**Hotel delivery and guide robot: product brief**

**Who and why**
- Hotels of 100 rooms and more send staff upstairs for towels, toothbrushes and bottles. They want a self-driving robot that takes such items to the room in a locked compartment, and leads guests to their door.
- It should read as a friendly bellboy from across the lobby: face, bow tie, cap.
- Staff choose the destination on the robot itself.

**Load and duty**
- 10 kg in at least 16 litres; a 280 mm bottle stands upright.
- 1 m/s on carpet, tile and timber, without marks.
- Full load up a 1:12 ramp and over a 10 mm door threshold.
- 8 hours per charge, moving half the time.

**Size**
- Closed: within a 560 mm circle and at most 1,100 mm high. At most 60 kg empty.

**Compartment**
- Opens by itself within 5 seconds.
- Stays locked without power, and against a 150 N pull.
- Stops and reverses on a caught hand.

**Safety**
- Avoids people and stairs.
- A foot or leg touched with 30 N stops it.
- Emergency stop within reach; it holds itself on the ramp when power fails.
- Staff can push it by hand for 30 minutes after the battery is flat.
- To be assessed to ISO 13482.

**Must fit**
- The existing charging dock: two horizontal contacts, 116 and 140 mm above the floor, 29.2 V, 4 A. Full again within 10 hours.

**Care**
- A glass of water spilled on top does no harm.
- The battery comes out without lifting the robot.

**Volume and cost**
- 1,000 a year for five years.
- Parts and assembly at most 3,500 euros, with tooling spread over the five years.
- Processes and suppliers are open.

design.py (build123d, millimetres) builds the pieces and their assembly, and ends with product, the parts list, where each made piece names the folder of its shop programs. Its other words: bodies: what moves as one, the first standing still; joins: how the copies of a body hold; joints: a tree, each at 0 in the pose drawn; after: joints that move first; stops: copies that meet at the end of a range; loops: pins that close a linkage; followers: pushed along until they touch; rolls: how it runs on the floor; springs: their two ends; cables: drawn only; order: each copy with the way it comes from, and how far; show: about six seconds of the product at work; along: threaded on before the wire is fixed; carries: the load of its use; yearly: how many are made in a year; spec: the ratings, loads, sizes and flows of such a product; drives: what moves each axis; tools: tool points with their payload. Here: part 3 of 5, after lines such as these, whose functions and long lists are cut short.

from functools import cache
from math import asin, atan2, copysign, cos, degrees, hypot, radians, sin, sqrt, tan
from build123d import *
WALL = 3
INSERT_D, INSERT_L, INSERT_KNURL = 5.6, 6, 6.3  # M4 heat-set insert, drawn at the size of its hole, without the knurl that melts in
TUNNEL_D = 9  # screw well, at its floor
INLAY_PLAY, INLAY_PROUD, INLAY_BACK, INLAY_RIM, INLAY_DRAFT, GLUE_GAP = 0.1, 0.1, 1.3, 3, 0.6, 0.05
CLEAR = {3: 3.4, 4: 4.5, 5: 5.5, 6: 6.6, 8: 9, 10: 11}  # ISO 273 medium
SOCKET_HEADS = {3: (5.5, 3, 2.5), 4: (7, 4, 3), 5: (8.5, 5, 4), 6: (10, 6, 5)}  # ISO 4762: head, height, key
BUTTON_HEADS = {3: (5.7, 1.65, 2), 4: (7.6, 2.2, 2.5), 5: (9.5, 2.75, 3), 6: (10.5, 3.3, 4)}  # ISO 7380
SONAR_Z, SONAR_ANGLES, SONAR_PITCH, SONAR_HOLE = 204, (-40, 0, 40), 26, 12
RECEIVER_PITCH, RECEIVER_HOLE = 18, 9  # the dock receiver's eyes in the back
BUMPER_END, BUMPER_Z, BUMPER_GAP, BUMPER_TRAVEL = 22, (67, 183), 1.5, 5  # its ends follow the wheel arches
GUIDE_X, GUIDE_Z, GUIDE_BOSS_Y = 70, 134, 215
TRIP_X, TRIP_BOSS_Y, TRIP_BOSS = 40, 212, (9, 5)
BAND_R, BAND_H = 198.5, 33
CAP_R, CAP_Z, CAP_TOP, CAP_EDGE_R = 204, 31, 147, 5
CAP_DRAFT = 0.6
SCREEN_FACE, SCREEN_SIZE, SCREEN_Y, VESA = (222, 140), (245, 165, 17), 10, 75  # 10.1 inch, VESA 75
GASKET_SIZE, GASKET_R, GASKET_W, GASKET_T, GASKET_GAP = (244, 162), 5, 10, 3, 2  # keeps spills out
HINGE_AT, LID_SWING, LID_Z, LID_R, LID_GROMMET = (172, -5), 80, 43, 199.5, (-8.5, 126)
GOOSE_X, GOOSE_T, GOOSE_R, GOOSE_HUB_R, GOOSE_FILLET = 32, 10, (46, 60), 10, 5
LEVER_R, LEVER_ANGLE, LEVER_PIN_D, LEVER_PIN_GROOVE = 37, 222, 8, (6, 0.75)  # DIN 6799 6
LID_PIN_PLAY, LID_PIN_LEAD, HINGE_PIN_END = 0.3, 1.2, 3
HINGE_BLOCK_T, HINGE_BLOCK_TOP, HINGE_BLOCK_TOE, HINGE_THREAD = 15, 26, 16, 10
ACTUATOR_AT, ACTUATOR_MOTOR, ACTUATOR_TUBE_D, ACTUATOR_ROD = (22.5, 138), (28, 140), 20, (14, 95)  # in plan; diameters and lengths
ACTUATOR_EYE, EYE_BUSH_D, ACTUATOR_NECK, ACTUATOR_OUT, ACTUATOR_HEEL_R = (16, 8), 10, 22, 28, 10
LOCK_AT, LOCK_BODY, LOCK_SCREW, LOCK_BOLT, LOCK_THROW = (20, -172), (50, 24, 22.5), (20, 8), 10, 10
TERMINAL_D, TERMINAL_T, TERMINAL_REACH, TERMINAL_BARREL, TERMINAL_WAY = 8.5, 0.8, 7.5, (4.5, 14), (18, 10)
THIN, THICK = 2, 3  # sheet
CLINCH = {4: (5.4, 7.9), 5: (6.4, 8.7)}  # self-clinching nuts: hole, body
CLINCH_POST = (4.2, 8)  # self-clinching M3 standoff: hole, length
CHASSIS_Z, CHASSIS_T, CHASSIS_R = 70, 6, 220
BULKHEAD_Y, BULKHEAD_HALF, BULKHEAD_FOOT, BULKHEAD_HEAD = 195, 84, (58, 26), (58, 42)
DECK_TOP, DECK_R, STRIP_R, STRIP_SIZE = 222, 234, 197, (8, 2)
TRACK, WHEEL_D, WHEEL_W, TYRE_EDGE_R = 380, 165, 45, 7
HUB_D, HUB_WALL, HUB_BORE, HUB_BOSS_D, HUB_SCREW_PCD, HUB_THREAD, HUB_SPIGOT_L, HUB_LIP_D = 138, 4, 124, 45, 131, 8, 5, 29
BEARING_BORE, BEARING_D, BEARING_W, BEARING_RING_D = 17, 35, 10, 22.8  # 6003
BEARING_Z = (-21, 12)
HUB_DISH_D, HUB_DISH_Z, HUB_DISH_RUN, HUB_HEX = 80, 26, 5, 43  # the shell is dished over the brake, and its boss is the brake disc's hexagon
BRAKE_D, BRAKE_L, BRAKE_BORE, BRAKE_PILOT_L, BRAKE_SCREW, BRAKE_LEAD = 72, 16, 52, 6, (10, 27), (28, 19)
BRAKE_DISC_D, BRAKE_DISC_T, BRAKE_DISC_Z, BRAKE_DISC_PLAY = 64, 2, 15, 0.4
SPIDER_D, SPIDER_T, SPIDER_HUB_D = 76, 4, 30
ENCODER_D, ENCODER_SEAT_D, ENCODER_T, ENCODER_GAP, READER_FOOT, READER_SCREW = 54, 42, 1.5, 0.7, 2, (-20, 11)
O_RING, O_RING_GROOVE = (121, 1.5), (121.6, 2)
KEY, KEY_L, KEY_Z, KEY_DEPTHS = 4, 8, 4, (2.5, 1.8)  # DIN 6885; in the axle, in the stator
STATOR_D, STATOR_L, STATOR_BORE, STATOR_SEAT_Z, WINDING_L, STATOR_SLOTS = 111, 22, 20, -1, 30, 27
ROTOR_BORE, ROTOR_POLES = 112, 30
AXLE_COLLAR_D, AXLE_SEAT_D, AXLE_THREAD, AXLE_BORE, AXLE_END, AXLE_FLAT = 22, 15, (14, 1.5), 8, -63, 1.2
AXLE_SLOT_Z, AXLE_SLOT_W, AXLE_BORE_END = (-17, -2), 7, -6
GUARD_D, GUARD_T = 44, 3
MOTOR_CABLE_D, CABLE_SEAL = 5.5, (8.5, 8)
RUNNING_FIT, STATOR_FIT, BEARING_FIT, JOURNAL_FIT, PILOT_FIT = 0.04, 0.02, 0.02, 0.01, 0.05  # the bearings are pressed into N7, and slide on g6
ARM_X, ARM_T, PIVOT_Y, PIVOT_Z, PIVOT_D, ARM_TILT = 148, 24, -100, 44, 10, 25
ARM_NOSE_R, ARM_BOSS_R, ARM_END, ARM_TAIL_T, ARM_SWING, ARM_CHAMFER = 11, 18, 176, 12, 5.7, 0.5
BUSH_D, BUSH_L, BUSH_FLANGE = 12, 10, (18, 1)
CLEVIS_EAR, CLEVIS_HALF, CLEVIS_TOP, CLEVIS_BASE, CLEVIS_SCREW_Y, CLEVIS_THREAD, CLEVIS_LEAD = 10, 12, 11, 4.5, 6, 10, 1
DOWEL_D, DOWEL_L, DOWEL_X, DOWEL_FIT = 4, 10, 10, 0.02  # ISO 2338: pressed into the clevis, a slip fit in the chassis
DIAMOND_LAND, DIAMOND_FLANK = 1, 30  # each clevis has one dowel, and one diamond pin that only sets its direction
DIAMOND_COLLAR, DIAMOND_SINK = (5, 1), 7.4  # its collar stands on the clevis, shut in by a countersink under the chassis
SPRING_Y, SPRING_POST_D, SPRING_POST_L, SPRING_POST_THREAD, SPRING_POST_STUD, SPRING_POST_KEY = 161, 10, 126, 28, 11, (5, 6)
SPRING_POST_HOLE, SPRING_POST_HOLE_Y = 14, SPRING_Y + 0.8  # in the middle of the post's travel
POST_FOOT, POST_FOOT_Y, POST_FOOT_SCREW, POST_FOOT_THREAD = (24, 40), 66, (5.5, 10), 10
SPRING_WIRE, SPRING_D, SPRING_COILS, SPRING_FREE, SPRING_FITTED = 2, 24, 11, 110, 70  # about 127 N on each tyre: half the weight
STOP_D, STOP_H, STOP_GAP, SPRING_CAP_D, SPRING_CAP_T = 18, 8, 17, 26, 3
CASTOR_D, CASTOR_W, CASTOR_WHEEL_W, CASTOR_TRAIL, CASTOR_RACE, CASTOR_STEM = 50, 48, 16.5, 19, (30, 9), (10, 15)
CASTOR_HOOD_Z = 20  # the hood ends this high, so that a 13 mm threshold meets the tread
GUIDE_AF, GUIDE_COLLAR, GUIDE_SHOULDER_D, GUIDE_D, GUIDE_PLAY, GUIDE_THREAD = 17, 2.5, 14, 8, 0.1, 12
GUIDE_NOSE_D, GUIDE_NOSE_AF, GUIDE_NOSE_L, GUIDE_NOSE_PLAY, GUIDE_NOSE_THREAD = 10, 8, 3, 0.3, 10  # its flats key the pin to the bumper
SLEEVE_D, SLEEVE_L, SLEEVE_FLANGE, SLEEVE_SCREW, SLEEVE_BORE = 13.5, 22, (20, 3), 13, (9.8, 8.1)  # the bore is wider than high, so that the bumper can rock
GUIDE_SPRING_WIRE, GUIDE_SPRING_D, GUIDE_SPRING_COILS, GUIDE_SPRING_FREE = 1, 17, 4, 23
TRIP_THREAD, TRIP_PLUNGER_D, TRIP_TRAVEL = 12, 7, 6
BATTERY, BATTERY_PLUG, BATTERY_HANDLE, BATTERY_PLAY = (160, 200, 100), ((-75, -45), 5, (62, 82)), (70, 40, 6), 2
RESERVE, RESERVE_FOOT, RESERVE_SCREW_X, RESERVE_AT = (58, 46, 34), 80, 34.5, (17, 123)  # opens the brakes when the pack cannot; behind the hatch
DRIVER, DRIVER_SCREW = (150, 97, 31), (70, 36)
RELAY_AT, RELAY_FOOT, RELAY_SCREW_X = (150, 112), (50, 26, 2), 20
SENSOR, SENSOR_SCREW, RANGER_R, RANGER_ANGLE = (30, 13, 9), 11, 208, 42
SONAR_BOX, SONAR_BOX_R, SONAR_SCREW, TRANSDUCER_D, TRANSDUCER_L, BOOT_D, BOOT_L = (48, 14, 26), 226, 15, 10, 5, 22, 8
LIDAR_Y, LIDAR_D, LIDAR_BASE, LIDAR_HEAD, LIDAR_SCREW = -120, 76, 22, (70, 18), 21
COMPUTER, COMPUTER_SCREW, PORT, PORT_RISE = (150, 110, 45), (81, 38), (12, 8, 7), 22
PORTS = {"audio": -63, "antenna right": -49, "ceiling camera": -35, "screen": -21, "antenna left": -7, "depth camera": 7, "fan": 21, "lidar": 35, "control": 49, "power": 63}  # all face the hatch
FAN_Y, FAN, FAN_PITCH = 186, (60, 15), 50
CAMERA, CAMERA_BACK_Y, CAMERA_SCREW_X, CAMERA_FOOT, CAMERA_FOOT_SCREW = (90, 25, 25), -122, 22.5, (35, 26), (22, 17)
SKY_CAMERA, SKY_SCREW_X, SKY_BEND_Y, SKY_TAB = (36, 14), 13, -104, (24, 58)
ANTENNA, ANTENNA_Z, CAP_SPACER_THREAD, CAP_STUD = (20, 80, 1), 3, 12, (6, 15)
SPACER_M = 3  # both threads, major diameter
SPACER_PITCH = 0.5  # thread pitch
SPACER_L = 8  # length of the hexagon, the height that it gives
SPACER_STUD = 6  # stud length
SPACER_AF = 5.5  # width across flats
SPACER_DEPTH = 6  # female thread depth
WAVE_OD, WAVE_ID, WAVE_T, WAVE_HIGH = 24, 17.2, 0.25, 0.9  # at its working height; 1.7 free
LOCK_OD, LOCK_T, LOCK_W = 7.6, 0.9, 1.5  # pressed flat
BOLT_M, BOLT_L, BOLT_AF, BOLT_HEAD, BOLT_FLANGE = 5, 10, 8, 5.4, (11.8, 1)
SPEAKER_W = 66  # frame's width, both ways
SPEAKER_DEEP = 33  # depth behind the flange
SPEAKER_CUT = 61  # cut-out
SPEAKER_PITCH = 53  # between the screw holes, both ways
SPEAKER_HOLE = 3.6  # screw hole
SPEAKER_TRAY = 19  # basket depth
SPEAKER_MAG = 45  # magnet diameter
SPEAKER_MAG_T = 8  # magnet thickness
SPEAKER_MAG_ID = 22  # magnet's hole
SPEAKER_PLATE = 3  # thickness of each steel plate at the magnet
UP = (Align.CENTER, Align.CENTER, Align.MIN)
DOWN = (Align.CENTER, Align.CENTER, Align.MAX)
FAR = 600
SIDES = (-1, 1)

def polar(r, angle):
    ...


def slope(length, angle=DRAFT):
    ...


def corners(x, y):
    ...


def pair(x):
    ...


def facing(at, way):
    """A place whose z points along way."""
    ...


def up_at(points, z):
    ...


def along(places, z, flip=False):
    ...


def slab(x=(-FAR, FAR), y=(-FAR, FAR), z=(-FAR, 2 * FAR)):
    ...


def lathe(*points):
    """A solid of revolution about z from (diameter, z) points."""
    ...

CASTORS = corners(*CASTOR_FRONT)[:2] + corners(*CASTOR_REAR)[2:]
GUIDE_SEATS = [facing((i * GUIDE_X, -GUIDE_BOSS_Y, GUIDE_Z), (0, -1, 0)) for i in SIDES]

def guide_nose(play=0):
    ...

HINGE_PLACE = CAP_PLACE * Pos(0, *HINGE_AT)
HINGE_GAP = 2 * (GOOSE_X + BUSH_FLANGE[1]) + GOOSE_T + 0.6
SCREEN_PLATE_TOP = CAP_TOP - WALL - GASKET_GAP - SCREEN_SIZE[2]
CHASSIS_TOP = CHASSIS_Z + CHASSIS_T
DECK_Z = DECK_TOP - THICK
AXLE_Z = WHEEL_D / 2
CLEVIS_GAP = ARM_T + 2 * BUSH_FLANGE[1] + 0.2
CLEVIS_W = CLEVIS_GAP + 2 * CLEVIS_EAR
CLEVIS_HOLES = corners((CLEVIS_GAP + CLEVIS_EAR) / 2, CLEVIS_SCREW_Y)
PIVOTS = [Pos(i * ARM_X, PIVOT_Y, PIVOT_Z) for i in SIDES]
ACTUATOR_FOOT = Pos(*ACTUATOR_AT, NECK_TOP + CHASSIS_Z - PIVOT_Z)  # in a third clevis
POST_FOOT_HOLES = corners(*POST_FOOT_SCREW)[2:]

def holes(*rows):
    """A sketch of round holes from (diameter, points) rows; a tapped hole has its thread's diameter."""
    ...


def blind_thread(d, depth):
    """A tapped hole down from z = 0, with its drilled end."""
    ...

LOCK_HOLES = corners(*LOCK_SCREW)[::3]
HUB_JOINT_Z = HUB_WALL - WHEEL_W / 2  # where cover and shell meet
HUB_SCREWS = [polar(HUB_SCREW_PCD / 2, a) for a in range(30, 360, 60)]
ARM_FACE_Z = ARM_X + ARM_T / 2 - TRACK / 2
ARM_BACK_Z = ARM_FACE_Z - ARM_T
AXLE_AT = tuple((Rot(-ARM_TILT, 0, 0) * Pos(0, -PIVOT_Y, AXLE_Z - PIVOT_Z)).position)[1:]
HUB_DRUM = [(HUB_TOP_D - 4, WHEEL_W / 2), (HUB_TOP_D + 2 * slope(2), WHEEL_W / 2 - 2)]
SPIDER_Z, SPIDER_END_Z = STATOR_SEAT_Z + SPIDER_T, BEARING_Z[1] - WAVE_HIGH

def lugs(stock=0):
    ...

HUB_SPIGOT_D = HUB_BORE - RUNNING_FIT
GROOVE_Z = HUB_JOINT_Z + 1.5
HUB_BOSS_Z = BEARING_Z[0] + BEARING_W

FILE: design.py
ENCODER_Z = HUB_BOSS_Z - ENCODER_T
ENCODER_SEAT = [(ENCODER_SEAT_D - 0.6, HUB_BOSS_Z), (ENCODER_SEAT_D, HUB_BOSS_Z - 0.3), (ENCODER_SEAT_D, ENCODER_Z), (HUB_BOSS_D + 0.1, ENCODER_Z)]


def hub_cover_profile(stock=0):
    """Die-cast disc; stock is left on the flange, the spigot and the seats of encoder ring and bearing."""
    back, lip, tip = -WHEEL_W / 2, BEARING_Z[0] - 3, HUB_JOINT_Z + HUB_SPIGOT_L
    flange, spigot, pocket, (root, width) = HUB_JOINT_Z + stock, HUB_SPIGOT_D + 2 * stock, BEARING_D - BEARING_FIT - 2 * stock, O_RING_GROOVE
    if stock:
        outside, mouth = [(spigot + 0.3, flange), (spigot, tip)], [(HUB_BOSS_D, HUB_BOSS_Z), (pocket, HUB_BOSS_Z), (pocket - 0.4, BEARING_Z[0] + stock)]
    else:
        outside = [(spigot, flange), (spigot, GROOVE_Z), (root, GROOVE_Z), (root, GROOVE_Z + width), (spigot, GROOVE_Z + width), (spigot, tip - 0.5), (spigot - 1, tip)]
        mouth = [*ENCODER_SEAT[::-1], (pocket + 1, HUB_BOSS_Z), (pocket, HUB_BOSS_Z - 0.5), (pocket, BEARING_Z[0])]
    return [(HUB_LIP_D + 0.2, lip), (HUB_BOSS_D, lip), (HUB_BOSS_D + 6, back), (HUB_D - 0.3, back), (HUB_D - 0.3 + 2 * slope(flange - back), flange), *outside,
            (HUB_BORE - 8, tip), (HUB_BORE - 11, HUB_JOINT_Z), (HUB_BOSS_D + 4.4, HUB_JOINT_Z), (HUB_BOSS_D + 0.4, HUB_JOINT_Z + 2), *mouth,
            (HUB_LIP_D, BEARING_Z[0] + stock)]


def make_hub_cover():
    with BuildPart() as cover:
        add(lathe(*hub_cover_profile()))
        with Locations(*HUB_SCREWS):
            Hole(CLEAR[3] / 2)
    return cover.part


def make_tyre():
    """Vulcanised onto the shell, and round its lugs."""
    half = WHEEL_W / 2
    bore = [*HUB_DRUM, (HUB_D, HUB_JOINT_Z), (HUB_D + 0.2, HUB_JOINT_Z), (HUB_D + 0.4, -half)]
    with BuildPart() as tyre:
        with BuildSketch(Plane.XZ) as section:
            Polygon((WHEEL_D / 2, -half), (WHEEL_D / 2, half), *[(d / 2, z) for d, z in bore], align=None)
            fillet(section.vertices().group_by(Axis.X)[-1], TYRE_EDGE_R)
        revolve(axis=Axis.Z)
        add(lugs(), mode=Mode.SUBTRACT)
    return tyre.part


def axle_profiles():
    """The outer end up to the collar, and the inner end up to the collar, as (diameter, z)."""
    c, end, seat, press, (thread, _) = 0.5, BEARING_Z[1] + BEARING_W, AXLE_SEAT_D - RUNNING_FIT / 2, STATOR_BORE + STATOR_FIT, AXLE_THREAD
    journal, step = BEARING_BORE - JOURNAL_FIT, BEARING_Z[1] - 1.5
    outer = [(journal - 2 * c, end), (journal, end - c), (journal, step), (press - 2 * c, step), (press, step - c), (press, STATOR_SEAT_Z), (AXLE_COLLAR_D, STATOR_SEAT_Z)]
    inner = [(thread - 2, AXLE_END), (thread, AXLE_END + 1), (thread, ARM_BACK_Z), (thread - 2, ARM_BACK_Z), (thread - 2, ARM_BACK_Z + 3), (seat - 1, ARM_BACK_Z + 3),
             (seat, ARM_BACK_Z + 3 + c), (seat, ARM_FACE_Z + c), (journal - 2 * c, ARM_FACE_Z + c), (journal, ARM_FACE_Z + 2 * c), (journal, HUB_BOSS_Z), (AXLE_COLLAR_D, HUB_BOSS_Z)]
    return outer, inner


AXLE_FLAT_Z, AXLE_FLAT_L = ARM_FACE_Z - ARM_T / 2, 10


def make_axle():
    outer, inner = axle_profiles()
    with BuildPart() as axle:
        add(lathe((0, outer[0][1]), *outer, *inner[::-1], (AXLE_BORE, AXLE_END), (AXLE_BORE, AXLE_BORE_END), (0, AXLE_BORE_END + AXLE_BORE / 2 / tan(radians(59)))))
        with BuildSketch(Plane.YZ):  # the motor cable's way out
            with Locations((0, sum(AXLE_SLOT_Z) / 2)):
                SlotOverall(AXLE_SLOT_Z[1] - AXLE_SLOT_Z[0], AXLE_SLOT_W, rotation=90)
        extrude(amount=AXLE_COLLAR_D, mode=Mode.SUBTRACT)
        with BuildSketch(Plane.YZ.offset(STATOR_BORE / 2 - KEY_DEPTHS[0])):  # keyway
            with Locations((0, KEY_Z)):
                SlotOverall(KEY_L, KEY, rotation=90)
        extrude(amount=KEY, mode=Mode.SUBTRACT)
        with Locations((AXLE_SEAT_D / 2 - AXLE_FLAT, 0, AXLE_FLAT_Z)):
            Box(5, AXLE_SEAT_D, AXLE_FLAT_L, align=(Align.MIN, Align.CENTER, Align.CENTER), mode=Mode.SUBTRACT)
    return axle.part


GUARD_L, GUARD_BORE = BEARING_Z[0] - ARM_FACE_Z, BEARING_BORE + 0.1


def make_thread_guard():
    """Spaces the inner bearing from the arm, and covers the gap round the axle."""
    with BuildPart() as guard:
        Cylinder(GUARD_D / 2, GUARD_T, align=UP)
        Cylinder(AXLE_COLLAR_D / 2, GUARD_L, align=UP)
        Hole(GUARD_BORE / 2)
    return guard.part


def arm_outline():
    (y, z), end = AXLE_AT, ARM_END
    lean = degrees(atan2(z, y) - asin((ARM_BOSS_R - ARM_NOSE_R) / hypot(y, z)))  # of the lower edge, which touches nose and boss
    under = ARM_NOSE_R - ARM_TAIL_T
    nose, boss, heel = polar(ARM_NOSE_R, lean - 90), Vector(y, z) + Vector(polar(ARM_BOSS_R, lean - 90)), Vector(y, z) + Vector(polar(ARM_BOSS_R, -35))
    knee = (heel.X + (under - heel.Y) * tan(radians(35)), under)
    with BuildSketch() as outline:
        with BuildLine():
            ThreePointArc((0, ARM_NOSE_R), (-ARM_NOSE_R, 0), nose)
            Line(nose, boss)
            ThreePointArc(boss, (y, z - ARM_BOSS_R), heel)
            Polyline(heel, knee, (end, under), (end, ARM_NOSE_R), (0, ARM_NOSE_R))
        make_face()
        fillet(outline.vertices().group_by(Axis.X)[-1], 3)
        fillet(outline.vertices().sort_by_distance((*knee, 0))[0], 12)
    return outline.sketch


def make_swing_arm():
    with BuildPart() as arm:
        with BuildSketch(Plane.YZ):
            add(arm_outline())
            add(holes((BUSH_D, [(0, 0)]), (AXLE_SEAT_D, [AXLE_AT])), mode=Mode.SUBTRACT)
        extrude(amount=ARM_T / 2, both=True)
        chamfer([e for e in arm.edges().filter_by(GeomType.CIRCLE) if e.is_closed], ARM_CHAMFER)
        with Locations((0, AXLE_AT[0], ARM_NOSE_R)):
            Cylinder(8 / 2, ARM_NOSE_R - AXLE_AT[1], align=DOWN, mode=Mode.SUBTRACT)
        with Locations((0, SPRING_POST_HOLE_Y, 0)):
            Hole(SPRING_POST_HOLE / 2)
    return arm.part


CLEVIS_FOOT_Z = PIVOT_Z - CHASSIS_Z


def make_clevis():
    """Drawn with its ears up; it hangs under the chassis."""
    with BuildPart() as clevis:
        add(slab((-CLEVIS_W / 2, CLEVIS_W / 2), (-CLEVIS_HALF, CLEVIS_HALF), (CLEVIS_FOOT_Z, CLEVIS_TOP)))
        add(slab((-CLEVIS_GAP / 2, CLEVIS_GAP / 2), z=(CLEVIS_FOOT_Z + CLEVIS_BASE, FAR)), mode=Mode.SUBTRACT)
        chamfer(clevis.edges().filter_by(Axis.Y).group_by(Axis.Z)[-1].sort_by(Axis.X)[1:3], CLEVIS_LEAD)
        with Locations(*[facing((i * CLEVIS_W / 2, 0, 0), (i, 0, 0)) for i in SIDES]):
            CounterSinkHole(PIVOT_D / 2, PIVOT_D / 2 + ARM_CHAMFER, CLEVIS_EAR + 1, 90)
        with Locations(*up_at(CLEVIS_HOLES, CLEVIS_FOOT_Z)):
            add(blind_thread(5, CLEVIS_THREAD), mode=Mode.SUBTRACT)
        with Locations(*pair(DOWEL_X)):
            Hole(DOWEL_D / 2)
    return clevis.part


PIN_HEAD, PIN_GROOVE = (14, 2.5), (8, 1.05)  # DIN 6799 8
PIN_GRIP = CLEVIS_W + 0.4


def pivot_pin_profile():
    d, end = PIVOT_D - RUNNING_FIT, PIN_GRIP + PIN_GROOVE[1] + 2.5
    return [(d - 1.6, end), (d, end - 0.8), (d, PIN_GRIP + PIN_GROOVE[1]), (PIN_GROOVE[0], PIN_GRIP + PIN_GROOVE[1]), (PIN_GROOVE[0], PIN_GRIP), (d, PIN_GRIP), (d, 0),
            (PIN_HEAD[0], 0), (PIN_HEAD[0], -PIN_HEAD[1])]


def solid_of(profile):
    return lathe((0, profile[0][1]), *profile, (0, profile[-1][1]))


def make_pivot_pin():
    return solid_of(pivot_pin_profile())


HINGE_PIN_L, LEVER_W = HINGE_GAP + 2 * (HINGE_BLOCK_T + LID_PIN_PLAY + PIN_GROOVE[1] + HINGE_PIN_END), 2 * GOOSE_X + GOOSE_T
HINGE_GROOVES = (HINGE_PIN_END, HINGE_PIN_L - HINGE_PIN_END - PIN_GROOVE[1])
LEVER_GROOVES = (LEVER_W / 2 - ACTUATOR_AT[0] + ACTUATOR_EYE[1] / 2 + LID_PIN_PLAY, LEVER_W - GOOSE_T - LID_PIN_PLAY - LEVER_PIN_GROOVE[1])
HINGE_PIN = (PIVOT_D - RUNNING_FIT, HINGE_PIN_L, PIN_GROOVE, HINGE_GROOVES)
LEVER_PIN = (LEVER_PIN_D - RUNNING_FIT, LEVER_W, LEVER_PIN_GROOVE, LEVER_GROOVES)


def grooved_pin(d, length, groove, places):
    root, wide = groove
    with BuildPart() as pin:
        Cylinder(d / 2, length, align=UP)
        chamfer(pin.edges().filter_by(GeomType.CIRCLE), LID_PIN_LEAD)
        with BuildSketch(*[Plane.XY.offset(z) for z in places]):
            Circle(d)
            Circle(root / 2, mode=Mode.SUBTRACT)
        extrude(amount=wide, mode=Mode.SUBTRACT)
    return pin.part


def make_hinge_pin():
    """Runs through both hinge blocks, with a clip outside each."""
    return grooved_pin(*HINGE_PIN)


def make_lever_pin():
    """Flush with the two hinge arms; its clips lie between them, one beside the actuator's eye."""
    return grooved_pin(*LEVER_PIN)


POST_SEAT_Z = ARM_NOSE_R - ARM_TAIL_T - STOP_GAP - STOP_H  # across the arm, from its pivot
POST_SEAT = Pos(0, PIVOT_Y - POST_FOOT_Y, PIVOT_Z - CHASSIS_TOP) * Rot(ARM_TILT, 0, 0) * Pos(0, SPRING_Y, POST_SEAT_Z)


def make_post_foot():
    """Its sloping top carries the spring post square to the arm."""
    with BuildPart() as foot:
        Box(*POST_FOOT, POST_FOOT[1], align=UP)
        split(bisect_by=Plane(POST_SEAT), keep=Keep.BOTTOM)
        with Locations(POST_SEAT):
            Hole(6 / 2)
        with Locations(*up_at(POST_FOOT_HOLES, 0)):
            add(blind_thread(5, POST_FOOT_THREAD), mode=Mode.SUBTRACT)
    return foot.part


def spring_post_profile():
    """M10 at the top for the preload, an M6 stud below."""
    d = SPRING_POST_D
    return [(d - 2, SPRING_POST_L), (d, SPRING_POST_L - 1), (d, 0), (4.6, 0), (4.6, -2), (6, -2), (6, 0.8 - SPRING_POST_STUD), (4.4, -SPRING_POST_STUD)]


KEY_PILOT_D, KEY_PILOT_Z = SPRING_POST_KEY[0] + 0.1, SPRING_POST_L - SPRING_POST_KEY[1] - 3


def make_spring_post():
    """A hexagon key in its top drives it, and holds it while the preload nut is turned."""
    across, depth = SPRING_POST_KEY
    with BuildPart() as rod:
        add(solid_of(spring_post_profile()))
        add(lathe((0, SPRING_POST_L), (KEY_PILOT_D, SPRING_POST_L), (KEY_PILOT_D, KEY_PILOT_Z), (0, KEY_PILOT_Z - KEY_PILOT_D / 2 / tan(radians(59)))), mode=Mode.SUBTRACT)
        with BuildSketch(Plane.XY.offset(SPRING_POST_L)):
            RegularPolygon(across / 2, 6, major_radius=False)
        extrude(amount=-depth, mode=Mode.SUBTRACT)
    return rod.part


SPRING_CAP_BORE, SPRING_CAP_SPIGOT = SPRING_POST_D + 0.2, SPRING_FITTED - STOP_GAP - STOP_H


def make_spring_cap():
    with BuildPart() as cap:
        Cylinder(SPRING_CAP_D / 2, SPRING_CAP_T, align=UP)
        Cylinder(STOP_D / 2, SPRING_CAP_SPIGOT, align=DOWN)
        chamfer(cap.edges().filter_by(GeomType.CIRCLE).sort_by(Axis.Z)[0], 0.5)
        Hole(SPRING_CAP_BORE / 2)
    return cap.part


def tube(outer, inner, length):
    with BuildPart() as ring:
        Cylinder(outer / 2, length, align=UP)
        Hole(inner / 2)
    return ring.part


STOP_BORE = SPRING_POST_D - 0.2


def make_travel_stop():
    return tube(STOP_D, STOP_BORE, STOP_H)


def make_wheel_spring():
    return tube(SPRING_D, SPRING_D - 2 * SPRING_WIRE, SPRING_FITTED)


SLEEVE_FACE = GUIDE_BOSS_Y - BULKHEAD_Y - SLEEVE_FLANGE[1]
GUIDE_L = GUIDE_BOSS_Y - BULKHEAD_Y + SLEEVE_L
GUIDE_SPRING_FITTED = SLEEVE_FACE - GUIDE_COLLAR


def guide_pin_profiles():
    """The shank down to the collar, and the nose up to it."""
    d, stop = GUIDE_D - GUIDE_PLAY, SLEEVE_FACE - BUMPER_TRAVEL
    shank = [(d - 0.8, GUIDE_L), (d, GUIDE_L - 0.4), (d, stop), (GUIDE_SHOULDER_D - 0.6, stop), (GUIDE_SHOULDER_D, stop - 0.3), (GUIDE_SHOULDER_D, GUIDE_COLLAR)]
    nose = [(GUIDE_NOSE_D - 1.2, -GUIDE_NOSE_L), (GUIDE_NOSE_D, 0.6 - GUIDE_NOSE_L), (GUIDE_NOSE_D, 0)]
    return shank, nose


def make_guide_pin():
    """Stays in the bulkhead with its spring; a spanner holds its hexagon while its bolt is set on the bench."""
    shank, nose = guide_pin_profiles()
    with BuildPart() as pin:
        add(solid_of(nose))
        extrude(guide_nose(), amount=-GUIDE_NOSE_L, mode=Mode.INTERSECT)
        with BuildSketch():
            RegularPolygon(GUIDE_AF / 2, 6, major_radius=False)
        extrude(amount=GUIDE_COLLAR)
        add(solid_of(shank))
        with Locations((0, 0, GUIDE_L)):  # for the bolt whose flange holds it in
            add(blind_thread(BOLT_M, GUIDE_THREAD), mode=Mode.SUBTRACT)
        with Locations(*up_at([(0, 0)], -GUIDE_NOSE_L)):  # for the bumper's screw
            add(blind_thread(5, GUIDE_NOSE_THREAD), mode=Mode.SUBTRACT)
    return pin.part


def make_guide_sleeve():
    """Its flange lies under z = 0, with its ears along y."""
    flange, t = SLEEVE_FLANGE
    with BuildPart() as sleeve:
        with BuildSketch():
            Circle(flange / 2)
            SlotOverall(2 * SLEEVE_SCREW + 9, 9, rotation=90)
            add(holes((CLEAR[3], [(0, j * SLEEVE_SCREW) for j in SIDES])), mode=Mode.SUBTRACT)
        extrude(amount=-t)
        Cone(SLEEVE_D / 2, SLEEVE_D / 2 - slope(SLEEVE_L, 0.6), SLEEVE_L, align=UP)
        with BuildSketch(Plane.XY.offset(-t)):
            SlotOverall(*SLEEVE_BORE)
        extrude(amount=SLEEVE_L + t, taper=-0.6, mode=Mode.SUBTRACT)
    return sleeve.part


def make_sonar_boot():
    """Seals a transducer to its port, so that no sound leaks across to its neighbour."""
    return tube(BOOT_D, TRANSDUCER_D, BOOT_L)


def make_bumper_spring():
    return tube(GUIDE_SPRING_D, GUIDE_SPRING_D - 2 * GUIDE_SPRING_WIRE, GUIDE_SPRING_FITTED)


# ---------------------------------------------------------------- bought parts

@cache
def screw(standard, d, length):
    head, height, key = (SOCKET_HEADS if standard == "ISO4762" else BUTTON_HEADS)[d]
    crown = [(head, 0.9 * height), (0.9 * head, height)] if standard == "ISO4762" else [(head, 0.15 * height), (0.85 * head, 0.5 * height), (0.5 * head, height)]
    with BuildPart() as part:
        add(lathe((0, height), *crown[::-1], (head, 0), (d, 0), (d, 0.12 * d - length), (0.76 * d, -length), (0, -length)))
        with BuildSketch(Plane.XY.offset(height)):
            RegularPolygon(key / 2, 6, major_radius=False)
        extrude(amount=-0.55 * height, mode=Mode.SUBTRACT)
    return part.part


def make_tapping_screw():
    return lathe((0, 2.9), (4.5, 2.9), (6.6, 1.68), (6.6, 0), (3.5, 0), (3.5, -10.2), (0.7, -13), (0, -13))


SET_SCREW_L = 12


def make_set_screw():
    return lathe((0, 0), (8, 0), (8, 0.6 - SET_SCREW_L), (6.8, -SET_SCREW_L), (0, -SET_SCREW_L))


def make_dowel():
    return solid_of([(DOWEL_D - 0.8, 0), (DOWEL_D, 0.4), (DOWEL_D, DOWEL_L - 0.4), (DOWEL_D - 0.8, DOWEL_L)])


def make_diamond_pin():
    """Its shank is pressed in with the head's two lands along y, square to the line to the dowel."""
    shank, head, collar, neck = DOWEL_D + DOWEL_FIT, DOWEL_D - DOWEL_FIT, DIAMOND_COLLAR[0], CLEVIS_BASE + DIAMOND_COLLAR[1]
    tip = sqrt(head ** 2 - DIAMOND_LAND ** 2) / 2 + slope(DIAMOND_LAND / 2, 90 - DIAMOND_FLANK)
    with BuildPart() as pin:
        add(solid_of([(shank - 0.8, 0), (shank, 0.4), (shank, CLEVIS_BASE), (collar, CLEVIS_BASE), (collar, neck), (head, neck), (head, DOWEL_L - 0.4), (head - 0.8, DOWEL_L)]))
        with BuildSketch(Plane.XY.offset(neck)):
            Circle(DOWEL_D)
            Polygon((slope(tip, DIAMOND_FLANK), 0), (0, tip), (-slope(tip, DIAMOND_FLANK), 0), (0, -tip), align=None, mode=Mode.SUBTRACT)
        extrude(amount=DOWEL_L, mode=Mode.SUBTRACT)
    return pin.part


def make_guide_bolt():
    flange, edge = BOLT_FLANGE
    with BuildPart() as bolt:
        add(solid_of([(BOLT_AF - 0.2, edge + 0.8), (flange, edge), (flange, 0), (BOLT_M, 0), (BOLT_M, 0.8 - BOLT_L), (BOLT_M - 1.1, -BOLT_L)]))
        with BuildSketch():
            RegularPolygon(BOLT_AF / 2, 6, major_radius=False)
        extrude(amount=BOLT_HEAD)
    return bolt.part


def make_wave_washer():
    wave = (WAVE_HIGH - WAVE_T) / 2
    rims = [Edge.make_spline([(*polar(d / 2, a), wave + wave * cos(radians(3 * a))) for a in range(0, 360, 10)], periodic=True) for d in (WAVE_ID, WAVE_OD)]
    with BuildPart() as washer:
        extrude(Face.make_surface_from_curves(*rims), amount=WAVE_T, dir=(0, 0, 1))
    return washer.part


def make_lock_washer():
    with BuildPart() as washer:
        add(tube(LOCK_OD, LOCK_OD - 2 * LOCK_W, LOCK_T))
        with Locations(Location((LOCK_OD / 2, 0, LOCK_T / 2), (30, 0, 0))):  # the slanting split
            Box(LOCK_OD / 2, 0.3, 4 * LOCK_T, mode=Mode.SUBTRACT)
    return washer.part


def make_ring_terminal():
    """Its ring lies on z = 0, and its barrel is bent up."""
    d, length = TERMINAL_BARREL
    with BuildPart() as terminal:
        with BuildSketch():
            Circle(TERMINAL_D / 2)
            Rectangle(TERMINAL_REACH, d - 1, align=(Align.MIN, Align.CENTER))
            Circle(4.3 / 2, mode=Mode.SUBTRACT)
        extrude(amount=TERMINAL_T)
        with Locations((TERMINAL_REACH, 0, 0)):
            Cylinder(d / 2, length, align=UP)
    return terminal.part


def nut(d, across, height, collar=0):
    with BuildPart() as part:
        with BuildSketch():
            RegularPolygon(across / 2, 6, major_radius=False)
        extrude(amount=height)
        if collar:
            Cylinder(0.46 * across, height + collar, align=UP)
        Hole(d / 2)
    return part.part


def e_clip(groove, outside, t):
    with BuildPart() as clip:
        with BuildSketch():
            Circle(outside / 2)
            Circle(groove / 2, mode=Mode.SUBTRACT)
            Polygon((0, 0.38 * groove), (0, -0.38 * groove), (outside, -0.45 * groove), (outside, 0.45 * groove), align=None, mode=Mode.SUBTRACT)
        extrude(amount=t)
    return clip.part


def make_insert():
    return lathe((4, 0), (INSERT_D, 0), (INSERT_D, -INSERT_L), (4, -INSERT_L))


def make_spacer_standoff():
    up, down = (Align.CENTER, Align.CENTER, Align.MIN), (Align.CENTER, Align.CENTER, Align.MAX)
    with BuildPart() as standoff:
        Cylinder(0.59 * SPACER_AF, SPACER_L, align=up)
        chamfer(standoff.edges().filter_by(GeomType.CIRCLE), 0.08 * SPACER_AF)  # turned ends, which cut the hexagon's corners
        with BuildSketch():
            RegularPolygon(SPACER_AF / 2, 6, major_radius=False, rotation=30)
        extrude(amount=SPACER_L, mode=Mode.INTERSECT)
        with Locations((0, 0, SPACER_L)):
            Cylinder(SPACER_M / 2, SPACER_DEPTH, align=down, mode=Mode.SUBTRACT)  # female thread, at its major diameter
        Cylinder(SPACER_M / 2 - 0.65 * SPACER_PITCH, 1.5 * SPACER_PITCH, align=down)  # undercut
        with Locations((0, 0, -1.5 * SPACER_PITCH)):
            Cylinder(SPACER_M / 2, SPACER_STUD - 1.5 * SPACER_PITCH, align=down)  # stud
        chamfer(standoff.edges().group_by(Axis.Z)[0], 0.6 * SPACER_PITCH)
    return standoff.part


def make_plug():
    d = TUNNEL_D + 2 * slope(CAP_TOP - WALL - SCREEN_PLATE_TOP)
    return lathe((0, 1), (10, 1), (12.5, 0), (d, 0), (d, -3), (d - 1, -6), (6, -6), (6, -1), (0, -1))


def make_bush():
    flange, t = BUSH_FLANGE
    return lathe((PIVOT_D, t), (flange, t), (flange, 0), (BUSH_D, 0), (BUSH_D, t - BUSH_L + 0.8), (BUSH_D - 0.8, t - BUSH_L), (PIVOT_D, t - BUSH_L))


def snap_bush(hole, bore, flange, panel):
    t, barb, end = 1.2, hole + 0.6, -panel - 2
    with BuildPart() as bush:
        add(lathe((bore, t), (flange, t), (flange, 0), (hole, 0), (hole, -panel), (barb, -panel), (hole - 0.8, end), (bore, end)))
        with PolarLocations(hole / 2, 4):  # slits between its fingers
            Box(4, 1.2, -end, align=DOWN, mode=Mode.SUBTRACT)
    return bush.part


def make_cable_seal():
    """Its flange lies under z = 0."""
    d, length = CABLE_SEAL
    return lathe((MOTOR_CABLE_D, length), (d - 1, length), (d, length - 1), (d, 0), (d + 2, 0), (d + 2, -1.5), (MOTOR_CABLE_D, -1.5))


@cache
def clinch_nut(d):
    shank, body = CLINCH[d]
    return lathe((d, 2), (body, 2), (body, 0), (shank, 0), (shank, -0.9), (d, -0.9))


def make_clinch_standoff():
    return tube(CLINCH_POST[0], 3, CLINCH_POST[1])


def make_stator_key():
    with BuildPart() as key:
        with BuildSketch(Plane.YZ):
            SlotOverall(KEY_L, KEY, rotation=90)
        extrude(amount=KEY)
    return key.part


def make_bearing_inner():
    return tube(BEARING_RING_D, BEARING_BORE, BEARING_W)


def make_bearing_outer():
    bore, race = BEARING_RING_D + 0.2, BEARING_D - 5.5
    return lathe((bore, 0.3), (race, 0.3), (race, 0), (BEARING_D, 0), (BEARING_D, BEARING_W), (race, BEARING_W), (race, BEARING_W - 0.3), (bore, BEARING_W - 0.3))


def make_o_ring():
    with BuildPart() as ring:
        Torus(sum(O_RING) / 2, O_RING[1] / 2)
    return ring.part


STATOR_TERMINAL, HALL_HALF = (22, -4.5), 12  # radius and z of the plug on the Hall board; half its width
READER_HOLES, READER_HALF = [(READER_SCREW[0], j * READER_SCREW[1]) for j in SIDES], 7


def make_stator():
    with BuildPart() as stator:
        with BuildSketch():  # lamination stack
            Circle(STATOR_D / 2)
            with PolarLocations(STATOR_D / 2, STATOR_SLOTS):
                Rectangle(6, 2.5, mode=Mode.SUBTRACT)
            Circle(37, mode=Mode.SUBTRACT)
        extrude(amount=STATOR_L / 2, both=True)
        half = WINDING_L / 2
        add(lathe((82, half - 2), (86, half), (100, half), (104, half - 2), (104, 2 - half), (100, -half), (86, -half), (82, 2 - half)))  # windings
        add(lathe((STATOR_BORE, STATOR_SEAT_Z), (SPIDER_D, STATOR_SEAT_Z), (SPIDER_D, SPIDER_Z), (SPIDER_HUB_D, SPIDER_Z), (SPIDER_HUB_D, SPIDER_END_Z - 1),
                  (SPIDER_HUB_D - 2, SPIDER_END_Z), (STATOR_BORE, SPIDER_END_Z)))  # spider
        with BuildSketch(Plane.XY.offset(STATOR_SEAT_Z)):
            add(holes((CLEAR[3], corners(*BRAKE_SCREW)), (3, READER_HOLES), (4, [BRAKE_LEAD])))
        extrude(amount=SPIDER_T, mode=Mode.SUBTRACT)
        add(slab((0, STATOR_BORE / 2 + KEY_DEPTHS[1]), (-KEY / 2, KEY / 2)), mode=Mode.SUBTRACT)  # keyway
        add(slab((STATOR_TERMINAL[0], 35), (-HALL_HALF, HALL_HALF), (2 * STATOR_TERMINAL[1] - STATOR_SEAT_Z, STATOR_SEAT_Z)))  # Hall board
    return stator.part


def make_rotor():
    with BuildPart() as rotor:
        with BuildSketch():
            Circle(HUB_BORE / 2 - RUNNING_FIT / 2)
            Circle(ROTOR_BORE / 2, mode=Mode.SUBTRACT)
            with PolarLocations(ROTOR_BORE / 2, ROTOR_POLES):  # gaps between the magnets
                Rectangle(6, 1.5, mode=Mode.SUBTRACT)
        extrude(amount=STATOR_L / 2, both=True)
    return rotor.part


def make_brake():
    """Magnet, armature and end plate; its back lies on z = 0, and its bore pilots on the stator's hub."""
    pilot, room, low = SPIDER_HUB_D + PILOT_FIT, BRAKE_DISC_D + 2, BRAKE_DISC_Z - SPIDER_Z - 0.1
    high = low + BRAKE_DISC_T + 0.2
    with BuildPart() as brake:
        add(lathe((pilot, 0), (BRAKE_D, 0), (BRAKE_D, BRAKE_L), (BRAKE_BORE, BRAKE_L), (BRAKE_BORE, high), (room, high), (room, low), (BRAKE_BORE, low),
                  (BRAKE_BORE, BRAKE_PILOT_L), (pilot, BRAKE_PILOT_L)))
        extrude(holes((3, corners(*BRAKE_SCREW))), amount=BRAKE_PILOT_L + 2, mode=Mode.SUBTRACT)
    return brake.part


def make_brake_disc():
    with BuildPart() as disc:
        with BuildSketch():
            Circle(BRAKE_DISC_D / 2)
            RegularPolygon((HUB_HEX + BRAKE_DISC_PLAY) / 2, 6, major_radius=False, mode=Mode.SUBTRACT)
        extrude(amount=BRAKE_DISC_T)
    return disc.part


def make_encoder_ring():
    return tube(ENCODER_D, ENCODER_SEAT_D + PILOT_FIT, ENCODER_T)


def make_encoder_reader():
    """Its foot is screwed to the stator, and bears on the axle's collar."""
    with BuildPart() as reader:
        add(slab((-33, -9), (-15, 15), (STATOR_SEAT_Z - READER_FOOT, STATOR_SEAT_Z)))
        add(slab((-31, -17), (-READER_HALF, READER_HALF), (HUB_BOSS_Z + ENCODER_GAP, STATOR_SEAT_Z)))
        extrude(holes((AXLE_COLLAR_D + PILOT_FIT, [(0, 0)]), (CLEAR[3], READER_HOLES)), amount=HUB_BOSS_Z, mode=Mode.SUBTRACT)
    return reader.part


CASTOR_AXLE = (CASTOR_TRAIL, 0, CASTOR_D / 2 - CHASSIS_Z)
CASTOR_GAP = CASTOR_W - 2 * CASTOR_WHEEL_W

def make_castor_stem():
    (race, height), (d, length) = CASTOR_RACE, CASTOR_STEM
    with BuildPart() as stem:
        add(lathe((0, length), (d - 2, length), (d, length - 1), (d, -3), (race, -3), (race, -height), (8, -height), (8, -height - 22), (0, -height - 22)))
        with BuildSketch():
            RegularPolygon(8.5, 6, major_radius=False)
        extrude(amount=-3)
    return stem.part


def make_castor_hood():
    axle = Location(CASTOR_AXLE, (90, 0, 0))
    with BuildPart() as hood:
        with BuildSketch(Plane.XZ):
            with Locations(CASTOR_AXLE[::2]):
                Circle(CASTOR_D / 2 + 3)
                Rectangle(3 * CASTOR_D, 3 * CASTOR_D, rotation=35, align=(Align.CENTER, Align.MAX), mode=Mode.SUBTRACT)
            with Locations((CASTOR_TRAIL, CASTOR_HOOD_Z - CHASSIS_Z)):
                Rectangle(3 * CASTOR_D, CASTOR_HOOD_Z, align=(Align.CENTER, Align.MAX), mode=Mode.SUBTRACT)
        extrude(amount=CASTOR_W / 2 - 0.5, both=True)
        with Locations((0, 0, -CASTOR_RACE[1] - 0.2)):
            Cylinder(CASTOR_GAP / 2 + 1.5, CASTOR_D / 2, align=DOWN)
        with Locations(axle):
            Cylinder(0.3 * CASTOR_D, CASTOR_GAP)
        with Locations(*[axle * Pos(0, 0, i * (CASTOR_W + CASTOR_GAP) / 4) for i in SIDES]):
            Cylinder(CASTOR_D / 2 + 1, CASTOR_WHEEL_W, mode=Mode.SUBTRACT)
        with Locations(axle):
            Cylinder(3, CASTOR_W - 8)
        Cylinder(4.1, CASTOR_RACE[1] + 22.2, align=DOWN, mode=Mode.SUBTRACT)
    return hood.part


def make_castor_wheel():
    """About its own axle, z outward from the castor's middle."""
    inner, outer = CASTOR_GAP / 2 + 0.3, CASTOR_W / 2
    with BuildPart() as wheel:
        with Locations((0, 0, inner)):
            Cylinder(CASTOR_D / 2, outer - inner, align=UP)
        fillet(wheel.edges().filter_by(GeomType.CIRCLE), 2.5)
        with Locations((0, 0, outer - 1.5)):
            add(tube(0.72 * CASTOR_D, 0.24 * CASTOR_D, 2), mode=Mode.SUBTRACT)
        Cylinder(3.1, outer - 3.9, align=UP, mode=Mode.SUBTRACT)
    return wheel.part


def unit(size, radius=3, bores=(), depth=None):
    """A boxed unit on z = 0; bores are (diameter, points), through it or up from its underside."""
    with BuildPart() as box:
        with BuildSketch():
            RectangleRounded(*size[:2], radius)
        extrude(amount=size[2])
        if bores:
            extrude(holes(*bores), amount=depth or size[2], mode=Mode.SUBTRACT)
    return box.part


def make_battery():
    with BuildPart() as battery:
        add(unit(BATTERY, 8))
        chamfer(battery.faces().filter_by(Axis.Z).edges(), 2)
        x, rise, z = BATTERY_PLUG
        add(slab(x, (BATTERY[1] / 2 - 1, BATTERY[1] / 2 + rise), z))  # one plug for power and CAN
        width, height, rise = BATTERY_HANDLE
        with BuildSketch(Plane.XZ.offset(-BATTERY[1] / 2)):  # handle, folded down
            with Locations((0, BATTERY[2] - height)):
                RectangleRounded(width, height, 10)
                RectangleRounded(width - 2 * rise, height - 2 * rise, 10 - rise, mode=Mode.SUBTRACT)
        extrude(amount=-rise)
    return battery.part


def make_reserve_battery():
    with BuildPart() as battery:
        add(unit((RESERVE_FOOT, RESERVE[1], THIN), 3, [(CLEAR[4], pair(RESERVE_SCREW_X))]))
        add(unit(RESERVE))
    return battery.part


def make_motor_driver():
    with BuildPart() as driver:
        add(unit((*DRIVER[:2], THICK), 3, [(CLEAR[4], corners(*DRIVER_SCREW))]))
        add(unit((DRIVER[0] - 22, DRIVER[1], DRIVER[2])))
        with Locations((0, 0, DRIVER[2])):  # fins
            with GridLocations(9, 0, 13, 1):
                Box(5, DRIVER[1], 6, align=DOWN, mode=Mode.SUBTRACT)
        with Locations((0, 0, 8)):  # motor plugs
            Box(DRIVER[0] - 6, 44, 14, align=UP)
    return driver.part


RELAY_H, FUSE_H = 38, 22


def footed(height):
    with BuildPart() as part:
        add(unit(RELAY_FOOT, 3, [(CLEAR[4], pair(RELAY_SCREW_X))]))
        add(unit((28, RELAY_FOOT[1], height), 2))
    return part.part


def make_contactor():
    return footed(RELAY_H)


def make_fuse_holder():
    return footed(FUSE_H)


def make_cliff_sensor():
    """Hangs from z = 0 and looks down."""
    with BuildPart() as sensor:
        with Locations((0, 0, -SENSOR[2])):
            add(unit(SENSOR, 2, [(CLEAR[3], pair(SENSOR_SCREW))]))
            with GridLocations(7, 0, 2, 1):
                Cylinder(2.75, 2, align=DOWN)
    return sensor.part


def make_ranger():
    """Stands on z = 0 and looks along -y."""
    with BuildPart() as sensor:
        add(unit(SENSOR, 2, [(CLEAR[3], pair(SENSOR_SCREW))]))
        with Locations(*[facing((x, -SENSOR[1] / 2, SENSOR[2] / 2 - 1), (0, -1, 0)) for x, _ in pair(3.5)]):
            Cylinder(2.75, 2, align=UP)
    return sensor.part


def eyes(pitch):
    return [facing((x, -SONAR_BOX[1] / 2, SONAR_Z - DECK_Z), (0, -1, 0)) for x, _ in pair(pitch / 2)]


def hung_sensor(pitch, d):
    """Hangs from z = 0, its two eyes along -y."""
    with BuildPart() as sensor:
        with Locations(Rot(180, 0, 0)):
            add(unit(SONAR_BOX, 1, [(3, pair(SONAR_SCREW))], 7))
        with Locations(*eyes(pitch)):
            Cylinder(d / 2, TRANSDUCER_L, align=UP)
    return sensor.part


def make_sonar():
    return hung_sensor(SONAR_PITCH, TRANSDUCER_D)


def make_dock_receiver():
    return hung_sensor(RECEIVER_PITCH, RECEIVER_HOLE - 3)


TRIP_OUT, TRIP_BARREL, TRIP_BODY = TRIP_BOSS_Y - BULKHEAD_Y, 9, 22


def make_trip_switch():
    """z = 0 is the bulkhead's outer face; the plunger points along +z."""
    bore = TRIP_PLUNGER_D + 0.1
    return lathe((0, -THICK - TRIP_BODY), (17, -THICK - TRIP_BODY), (17, -THICK), (TRIP_THREAD, -THICK), (TRIP_THREAD, TRIP_BARREL), (bore, TRIP_BARREL), (bore, -8), (0, -8))


def make_trip_plunger():
    return lathe((0, -2), (TRIP_PLUNGER_D, -2), (TRIP_PLUNGER_D, TRIP_OUT - 0.3), (TRIP_PLUNGER_D - 0.6, TRIP_OUT), (0, TRIP_OUT))


def make_led_strip():
    with BuildPart() as strip:
        add(tube(2 * STRIP_R + STRIP_SIZE[0], 2 * STRIP_R - STRIP_SIZE[0], 0.5))
        with PolarLocations(STRIP_R, 60):
            Box(5, 5, STRIP_SIZE[1], align=UP)
    return strip.part


def make_lidar_base():
    """Hangs from z = 0."""
    with BuildPart() as base:
        Cylinder(LIDAR_D / 2, LIDAR_BASE, align=DOWN)
        chamfer(base.edges().filter_by(GeomType.CIRCLE).sort_by(Axis.Z)[0], 2)
        Cylinder(6, LIDAR_BASE + 10, align=DOWN)
        extrude(holes((3, corners(LIDAR_SCREW, LIDAR_SCREW))), amount=-7, mode=Mode.SUBTRACT)
    return base.part


def make_lidar_head():
    (d, height), top = LIDAR_HEAD, -LIDAR_BASE - 0.3
    with BuildPart() as head:
        with Locations((0, 0, top)):
            Cylinder(d / 2, height, align=DOWN)
            fillet(head.edges().filter_by(GeomType.CIRCLE).sort_by(Axis.Z)[0], 4)
            Cylinder(6.05, 10, align=DOWN, mode=Mode.SUBTRACT)
        with Locations(*[facing((x, 10 - d / 2, top - 8), (0, -1, 0)) for x, _ in pair(12)]):  # sender and receiver
            Cylinder(4.5, 12, align=UP, mode=Mode.SUBTRACT)
    return head.part


def make_computer():
    with BuildPart() as computer:
        add(unit((2 * COMPUTER_SCREW[0] + 12, COMPUTER[1] - 16, THIN), 3, [(CLEAR[4], corners(*COMPUTER_SCREW))]))
        add(unit(COMPUTER))
        with Locations((0, 0, COMPUTER[2])):
            with GridLocations(9, 0, 15, 1):
                Box(5.5, COMPUTER[1], 10, align=DOWN, mode=Mode.SUBTRACT)
        with Locations(*[(x, (COMPUTER[1] + PORT[1]) / 2, PORT_RISE) for x in PORTS.values()]):
            Box(*PORT)  # keyed plugs in their sockets
    return computer.part


def make_speaker_frame():
    a, b = SPEAKER_CUT / 2 - 1.5, min(SPEAKER_MAG / 2 + 3, SPEAKER_CUT / 2 - 2)
    with BuildPart() as frame:
        with BuildSketch(Plane.XZ):  # 0.8 mm sheet, pressed to a bowl
            with BuildLine():
                Polyline((0, -SPEAKER_TRAY), (b, -SPEAKER_TRAY), (a + 0.9, 0), (a + 0.9, 0.8), (a, 0.8), (b - 0.9, -SPEAKER_TRAY + 0.8), (0, -SPEAKER_TRAY + 0.8), close=True)
            make_face()
        revolve(axis=Axis.Z)
        with PolarLocations((a + b) / 2, 4):
            with Locations((0, 0, -SPEAKER_TRAY * 0.48)):
                Box(12, SPEAKER_CUT * 0.42, SPEAKER_TRAY * 0.5, mode=Mode.SUBTRACT)  # windows behind the cone
        with BuildSketch():
            with BuildSketch(mode=Mode.PRIVATE) as rounds:
                Circle(SPEAKER_W / 2)
                with GridLocations(SPEAKER_PITCH, SPEAKER_PITCH, 2, 2):
                    Circle(SPEAKER_HOLE)
            make_hull(rounds.sketch.edges())
            Circle(a, mode=Mode.SUBTRACT)
            with GridLocations(SPEAKER_PITCH, SPEAKER_PITCH, 2, 2):
                Circle(SPEAKER_HOLE / 2, mode=Mode.SUBTRACT)
        extrude(amount=0.8)
        with Locations((0, 0, -SPEAKER_TRAY), (0, 0, -SPEAKER_TRAY - SPEAKER_PLATE - SPEAKER_MAG_T)):
            Cylinder(SPEAKER_MAG / 2 - 1, SPEAKER_PLATE, align=(Align.CENTER, Align.CENTER, Align.MAX))
        with Locations((0, 0, -SPEAKER_TRAY)):
            Cylinder(SPEAKER_MAG_ID / 2 - 2, SPEAKER_DEEP - SPEAKER_TRAY, align=(Align.CENTER, Align.CENTER, Align.MAX))  # the pole
    return frame.part


def make_speaker_magnet():
    with BuildPart() as magnet:
        with Locations((0, 0, -SPEAKER_TRAY - SPEAKER_PLATE)):
            Cylinder(SPEAKER_MAG / 2, SPEAKER_MAG_T, align=(Align.CENTER, Align.CENTER, Align.MAX))
            Cylinder(SPEAKER_MAG_ID / 2, SPEAKER_MAG_T, align=(Align.CENTER, Align.CENTER, Align.MAX), mode=Mode.SUBTRACT)
        chamfer(magnet.edges().filter_by(GeomType.CIRCLE), 0.5)
    return magnet.part


def make_speaker_cone():
    a, c, low, roll = SPEAKER_CUT / 2 - 1.5, SPEAKER_MAG_ID / 2 - 1.4, -SPEAKER_TRAY + 2.5, 0.08 * SPEAKER_W
    with BuildPart() as cone:
        with BuildSketch(Plane.XZ):  # edge, half-round roll, cone and dust cap: one curve drawn twice, 0.4 mm apart
            with BuildLine():
                for z in (0.8, 1.2):
                    Line((a + 1.5, z), (a - 0.5, z))
                    ThreePointArc((a - 0.5, z), (a - 0.5 - roll / 2, z + 0.35 * roll), (a - 0.5 - roll, z))
                    Line((a - 0.5 - roll, z), (c, low + z))
                    ThreePointArc((c, low + z), (c / 2, low + z + 0.26 * c), (0, low + z + 0.35 * c))
                Line((a + 1.5, 0.8), (a + 1.5, 1.2))
                Line((0, low + 0.35 * c + 0.8), (0, low + 0.35 * c + 1.2))
            make_face()
        revolve(axis=Axis.Z)
        with BuildSketch(Plane.XY.offset(0.8)):  # the card ring that holds the edge down
            Circle(SPEAKER_W / 2 - 0.5)
            Circle(a + 0.5, mode=Mode.SUBTRACT)
            with GridLocations(SPEAKER_PITCH, SPEAKER_PITCH, 2, 2):
                Circle(SPEAKER_HOLE, mode=Mode.SUBTRACT)
        extrude(amount=1.2)
    return cone.part


def make_speaker_terminals():
    inner = SPEAKER_MAG / 2 - 0.9
    long = min(SPEAKER_CUT / 2 - 0.8, SPEAKER_MAG / 2 + 8) - inner  # so that the tags pass the cut-out
    with BuildPart() as terminals:
        with Locations((0, -inner, -SPEAKER_TRAY)):
            Box(10, 2.8, 1, align=(Align.CENTER, Align.MAX, Align.MAX))  # fibre board under the bowl's floor
        with Locations((-3, -inner, -SPEAKER_TRAY - 1), (3, -inner, -SPEAKER_TRAY - 1)):
            Box(2.4, long, 0.5, align=(Align.CENTER, Align.MAX, Align.MAX))
    return terminals.part


def make_fan():
    side, depth = FAN
    with BuildPart() as fan:
        add(unit((side, side, depth), 4, [(4.3, corners(FAN_PITCH / 2, FAN_PITCH / 2)), (side - 3, [(0, 0)])]))
        Cylinder(14.5, depth - 1, align=UP)
        with PolarLocations(21, 3):
            Box(16, 3, 2.4, align=UP)
        with Locations((0, 0, depth / 2 + 1)):
            with PolarLocations(20, 7):
                Box(13, 12, 1, rotation=(35, 0, 0))
    return fan.part


def make_depth_camera():
    """Its back lies on z = 0, and it looks along +z."""
    with BuildPart() as camera:
        add(unit(CAMERA, 10, [(3, pair(CAMERA_SCREW_X))], 6))
        with Locations((0, 0, CAMERA[2])):
            with GridLocations(32, 0, 3, 1):
                Cylinder(5, 1, align=DOWN, mode=Mode.SUBTRACT)
    return camera.part


def make_sky_camera():
    side, height = SKY_CAMERA
    with BuildPart() as camera:
        add(unit((side, side, height), 3, [(3, pair(SKY_SCREW_X))], 6))
        Cylinder(8, height + 9, align=UP)
    return camera.part


def make_screen():
    with BuildPart() as screen:
        add(unit(SCREEN_SIZE, 6, [(4, corners(VESA / 2, VESA / 2))], 8))
        with Locations((0, 0, SCREEN_SIZE[2])):
            add(unit((*SCREEN_FACE, GASKET_GAP + WALL), 4))
    return screen.part


ANTENNA_R = BAND_R - WALL - GLUE_GAP - slope(ANTENNA_Z + WALL, CAP_DRAFT)


def make_antenna():
    """Stuck to the inside of the band, toward +x."""
    (high, long, t), r, z = ANTENNA, ANTENNA_R, ANTENNA_Z
    arc, top = degrees(long / r), r - slope(high, CAP_DRAFT)
    with BuildPart() as antenna:
        with BuildSketch(Plane.XZ.rotated((0, 0, -arc / 2))):
            Polygon((r - t, z), (r, z), (top, z + high), (top - t, z + high), align=None)
        revolve(axis=Axis.Z, revolution_arc=arc)
    return antenna.part


def make_spacer_stud():
    d, length = CAP_STUD
    return solid_of([(d, 0), (d, length - 0.6), (d - 1.2, length)])


def actuator_reach(opened):
    """From the actuator's lower pin to the lever pin, with the lid opened by so many degrees."""
    return (HINGE_PLACE * Pos(0, *polar(LEVER_R, LEVER_ANGLE - opened))).position + Vector(ACTUATOR_AT[0], 0) - ACTUATOR_FOOT.position


ACTUATOR_L = actuator_reach(0).length
ACTUATOR_TRAVEL = actuator_reach(LID_SWING).length - ACTUATOR_L


def make_lid_actuator():
    """Motor, gears and screw in one line, along z from its lower pin."""
    (d, motor), (rod, rod_l), heel = ACTUATOR_MOTOR, ACTUATOR_ROD, ACTUATOR_HEEL_R
    low, end, floor = CLEVIS_TOP + 3, ACTUATOR_L - ACTUATOR_OUT, ACTUATOR_L - rod_l - 1.5
    with BuildPart() as actuator:
        add(solid_of([(d, low), (d, motor), (ACTUATOR_TUBE_D, motor + 4), (ACTUATOR_TUBE_D, end), (rod + 0.1, end), (rod + 0.1, floor)]))
        with BuildSketch(Plane.YZ):
            Circle(heel)
            Rectangle(2 * heel, low, align=(Align.CENTER, Align.MIN))
            Circle(PIVOT_D / 2 + RUNNING_FIT / 2, mode=Mode.SUBTRACT)
        extrude(amount=CLEVIS_GAP / 2 - 0.2, both=True)
    return actuator.part


def make_actuator_rod():
    """Hangs from its eye."""
    (d, length), (eye, t) = ACTUATOR_ROD, ACTUATOR_EYE
    with BuildPart() as rod:
        add(solid_of([(d, -length), (d, -ACTUATOR_NECK)]))
        with BuildSketch(Plane.YZ):
            Circle(eye / 2)
            Rectangle(d - 3, ACTUATOR_NECK, align=(Align.CENTER, Align.MAX))
            Circle(EYE_BUSH_D / 2, mode=Mode.SUBTRACT)
        extrude(amount=t / 2, both=True)
    return rod.part


def make_eye_bush():
    with BuildPart() as bush:
        Cylinder(EYE_BUSH_D / 2, ACTUATOR_EYE[1])
        chamfer(bush.edges().filter_by(GeomType.CIRCLE), ARM_CHAMFER)
        Hole(LEVER_PIN_D / 2)
    return bush.part


def lock_channel(play, start, end):
    """The bolt's section, from the lock's face inward."""
    half, face, middle = LOCK_BOLT / 2 + play, -LOCK_BODY[0] / 2, -LOCK_BODY[2] / 2
    return slab((face + start, face + end), (-half, half), (middle - half, middle + half))


def make_lid_lock():
    """Hangs from z = 0; its bolt points along -x."""
    with BuildPart() as lock:
        with Locations((0, 0, -LOCK_BODY[2])):
            add(unit(LOCK_BODY, 1, [(CLEAR[3], LOCK_HOLES)]))
        add(lock_channel(0.1, 0, 3 * LOCK_THROW), mode=Mode.SUBTRACT)
    return lock.part


def make_lock_bolt():
    """The striker pushes it back by its bevel as the lid shuts."""
    with BuildPart() as bolt:
        add(lock_channel(0, -LOCK_THROW, 2 * LOCK_THROW))
        chamfer(bolt.edges().filter_by(Axis.Y).group_by(Axis.Z)[-1].sort_by(Axis.X)[0], LOCK_BOLT - 1)
    return bolt.part


STOP_DEEP, STOP_RISE, STOP_TRAVEL, BUTTON_DEEP = 47, 39, 5, 30


def make_stop_body():
    """z = 0 is the panel's front."""
    return lathe((0, -STOP_DEEP), (21, -STOP_DEEP), (21, -13), (22, -13), (22, 0), (29.5, 0), (29.5, 11), (16.1, 11), (16.1, -1), (0, -1))


def make_stop_head():
    with BuildPart() as head:
        add(lathe((0, 4.5), (16, 4.5), (16, 20), (28, 20), (40, 27), (40, STOP_RISE), (0, STOP_RISE)))
        fillet(head.edges().filter_by(GeomType.CIRCLE).sort_by(Axis.Z)[-1], 6)
    return head.part


def make_stop_nut():
    return tube(29, 22, 6)


def make_button():
    return lathe((0, -BUTTON_DEEP), (14, -BUTTON_DEEP), (14, -14), (16, -14), (16, 0), (18, 0), (18, 1), (16, 2), (12.5, 2), (12.5, 1.5), (12, 1.5), (12, 2.5), (0, 2.5))


# ---------------------------------------------------------------- where everything sits

def laid(piece, places):
    return [place * piece for place in places]


ARMS = [pivot * Rot(ARM_TILT, 0, 0) for pivot in PIVOTS]
ARM_UP = ARMS[0].z_axis.direction
HUBS = [Plane((i * TRACK / 2, 0, AXLE_Z), x_dir=ARM_UP, z_dir=(i, 0, 0)).location for i in SIDES]
SPRING_POSTS = [arm * Pos(0, SPRING_Y, 0) for arm in ARMS]
PINS = [facing((i * (ARM_X - CLEVIS_W / 2), PIVOT_Y, PIVOT_Z), (i, 0, 0)) for i in SIDES]
BUSHES = [facing((i * ARM_X + j * ARM_T / 2, PIVOT_Y, PIVOT_Z), (j, 0, 0)) for i in SIDES for j in SIDES]
BEARINGS = [hub * Pos(0, 0, z) for hub in HUBS for z in BEARING_Z]
SPRING_TOP = ARM_NOSE_R + SPRING_FITTED
TRAVEL_STOPS = [post * Pos(0, 0, z) for post in SPRING_POSTS for z in (POST_SEAT_Z, ARM_NOSE_R + STOP_GAP)]
CASTOR_PLACES = [Pos(x, y, CHASSIS_Z) * Rot(0, 0, 90) for x, y in CASTORS]
CASTOR_WHEELS = [place * Location(CASTOR_AXLE, (90 * i, 0, 0)) for place in CASTOR_PLACES for i in SIDES]
GUIDES = along(GUIDE_SEATS, 0, True)
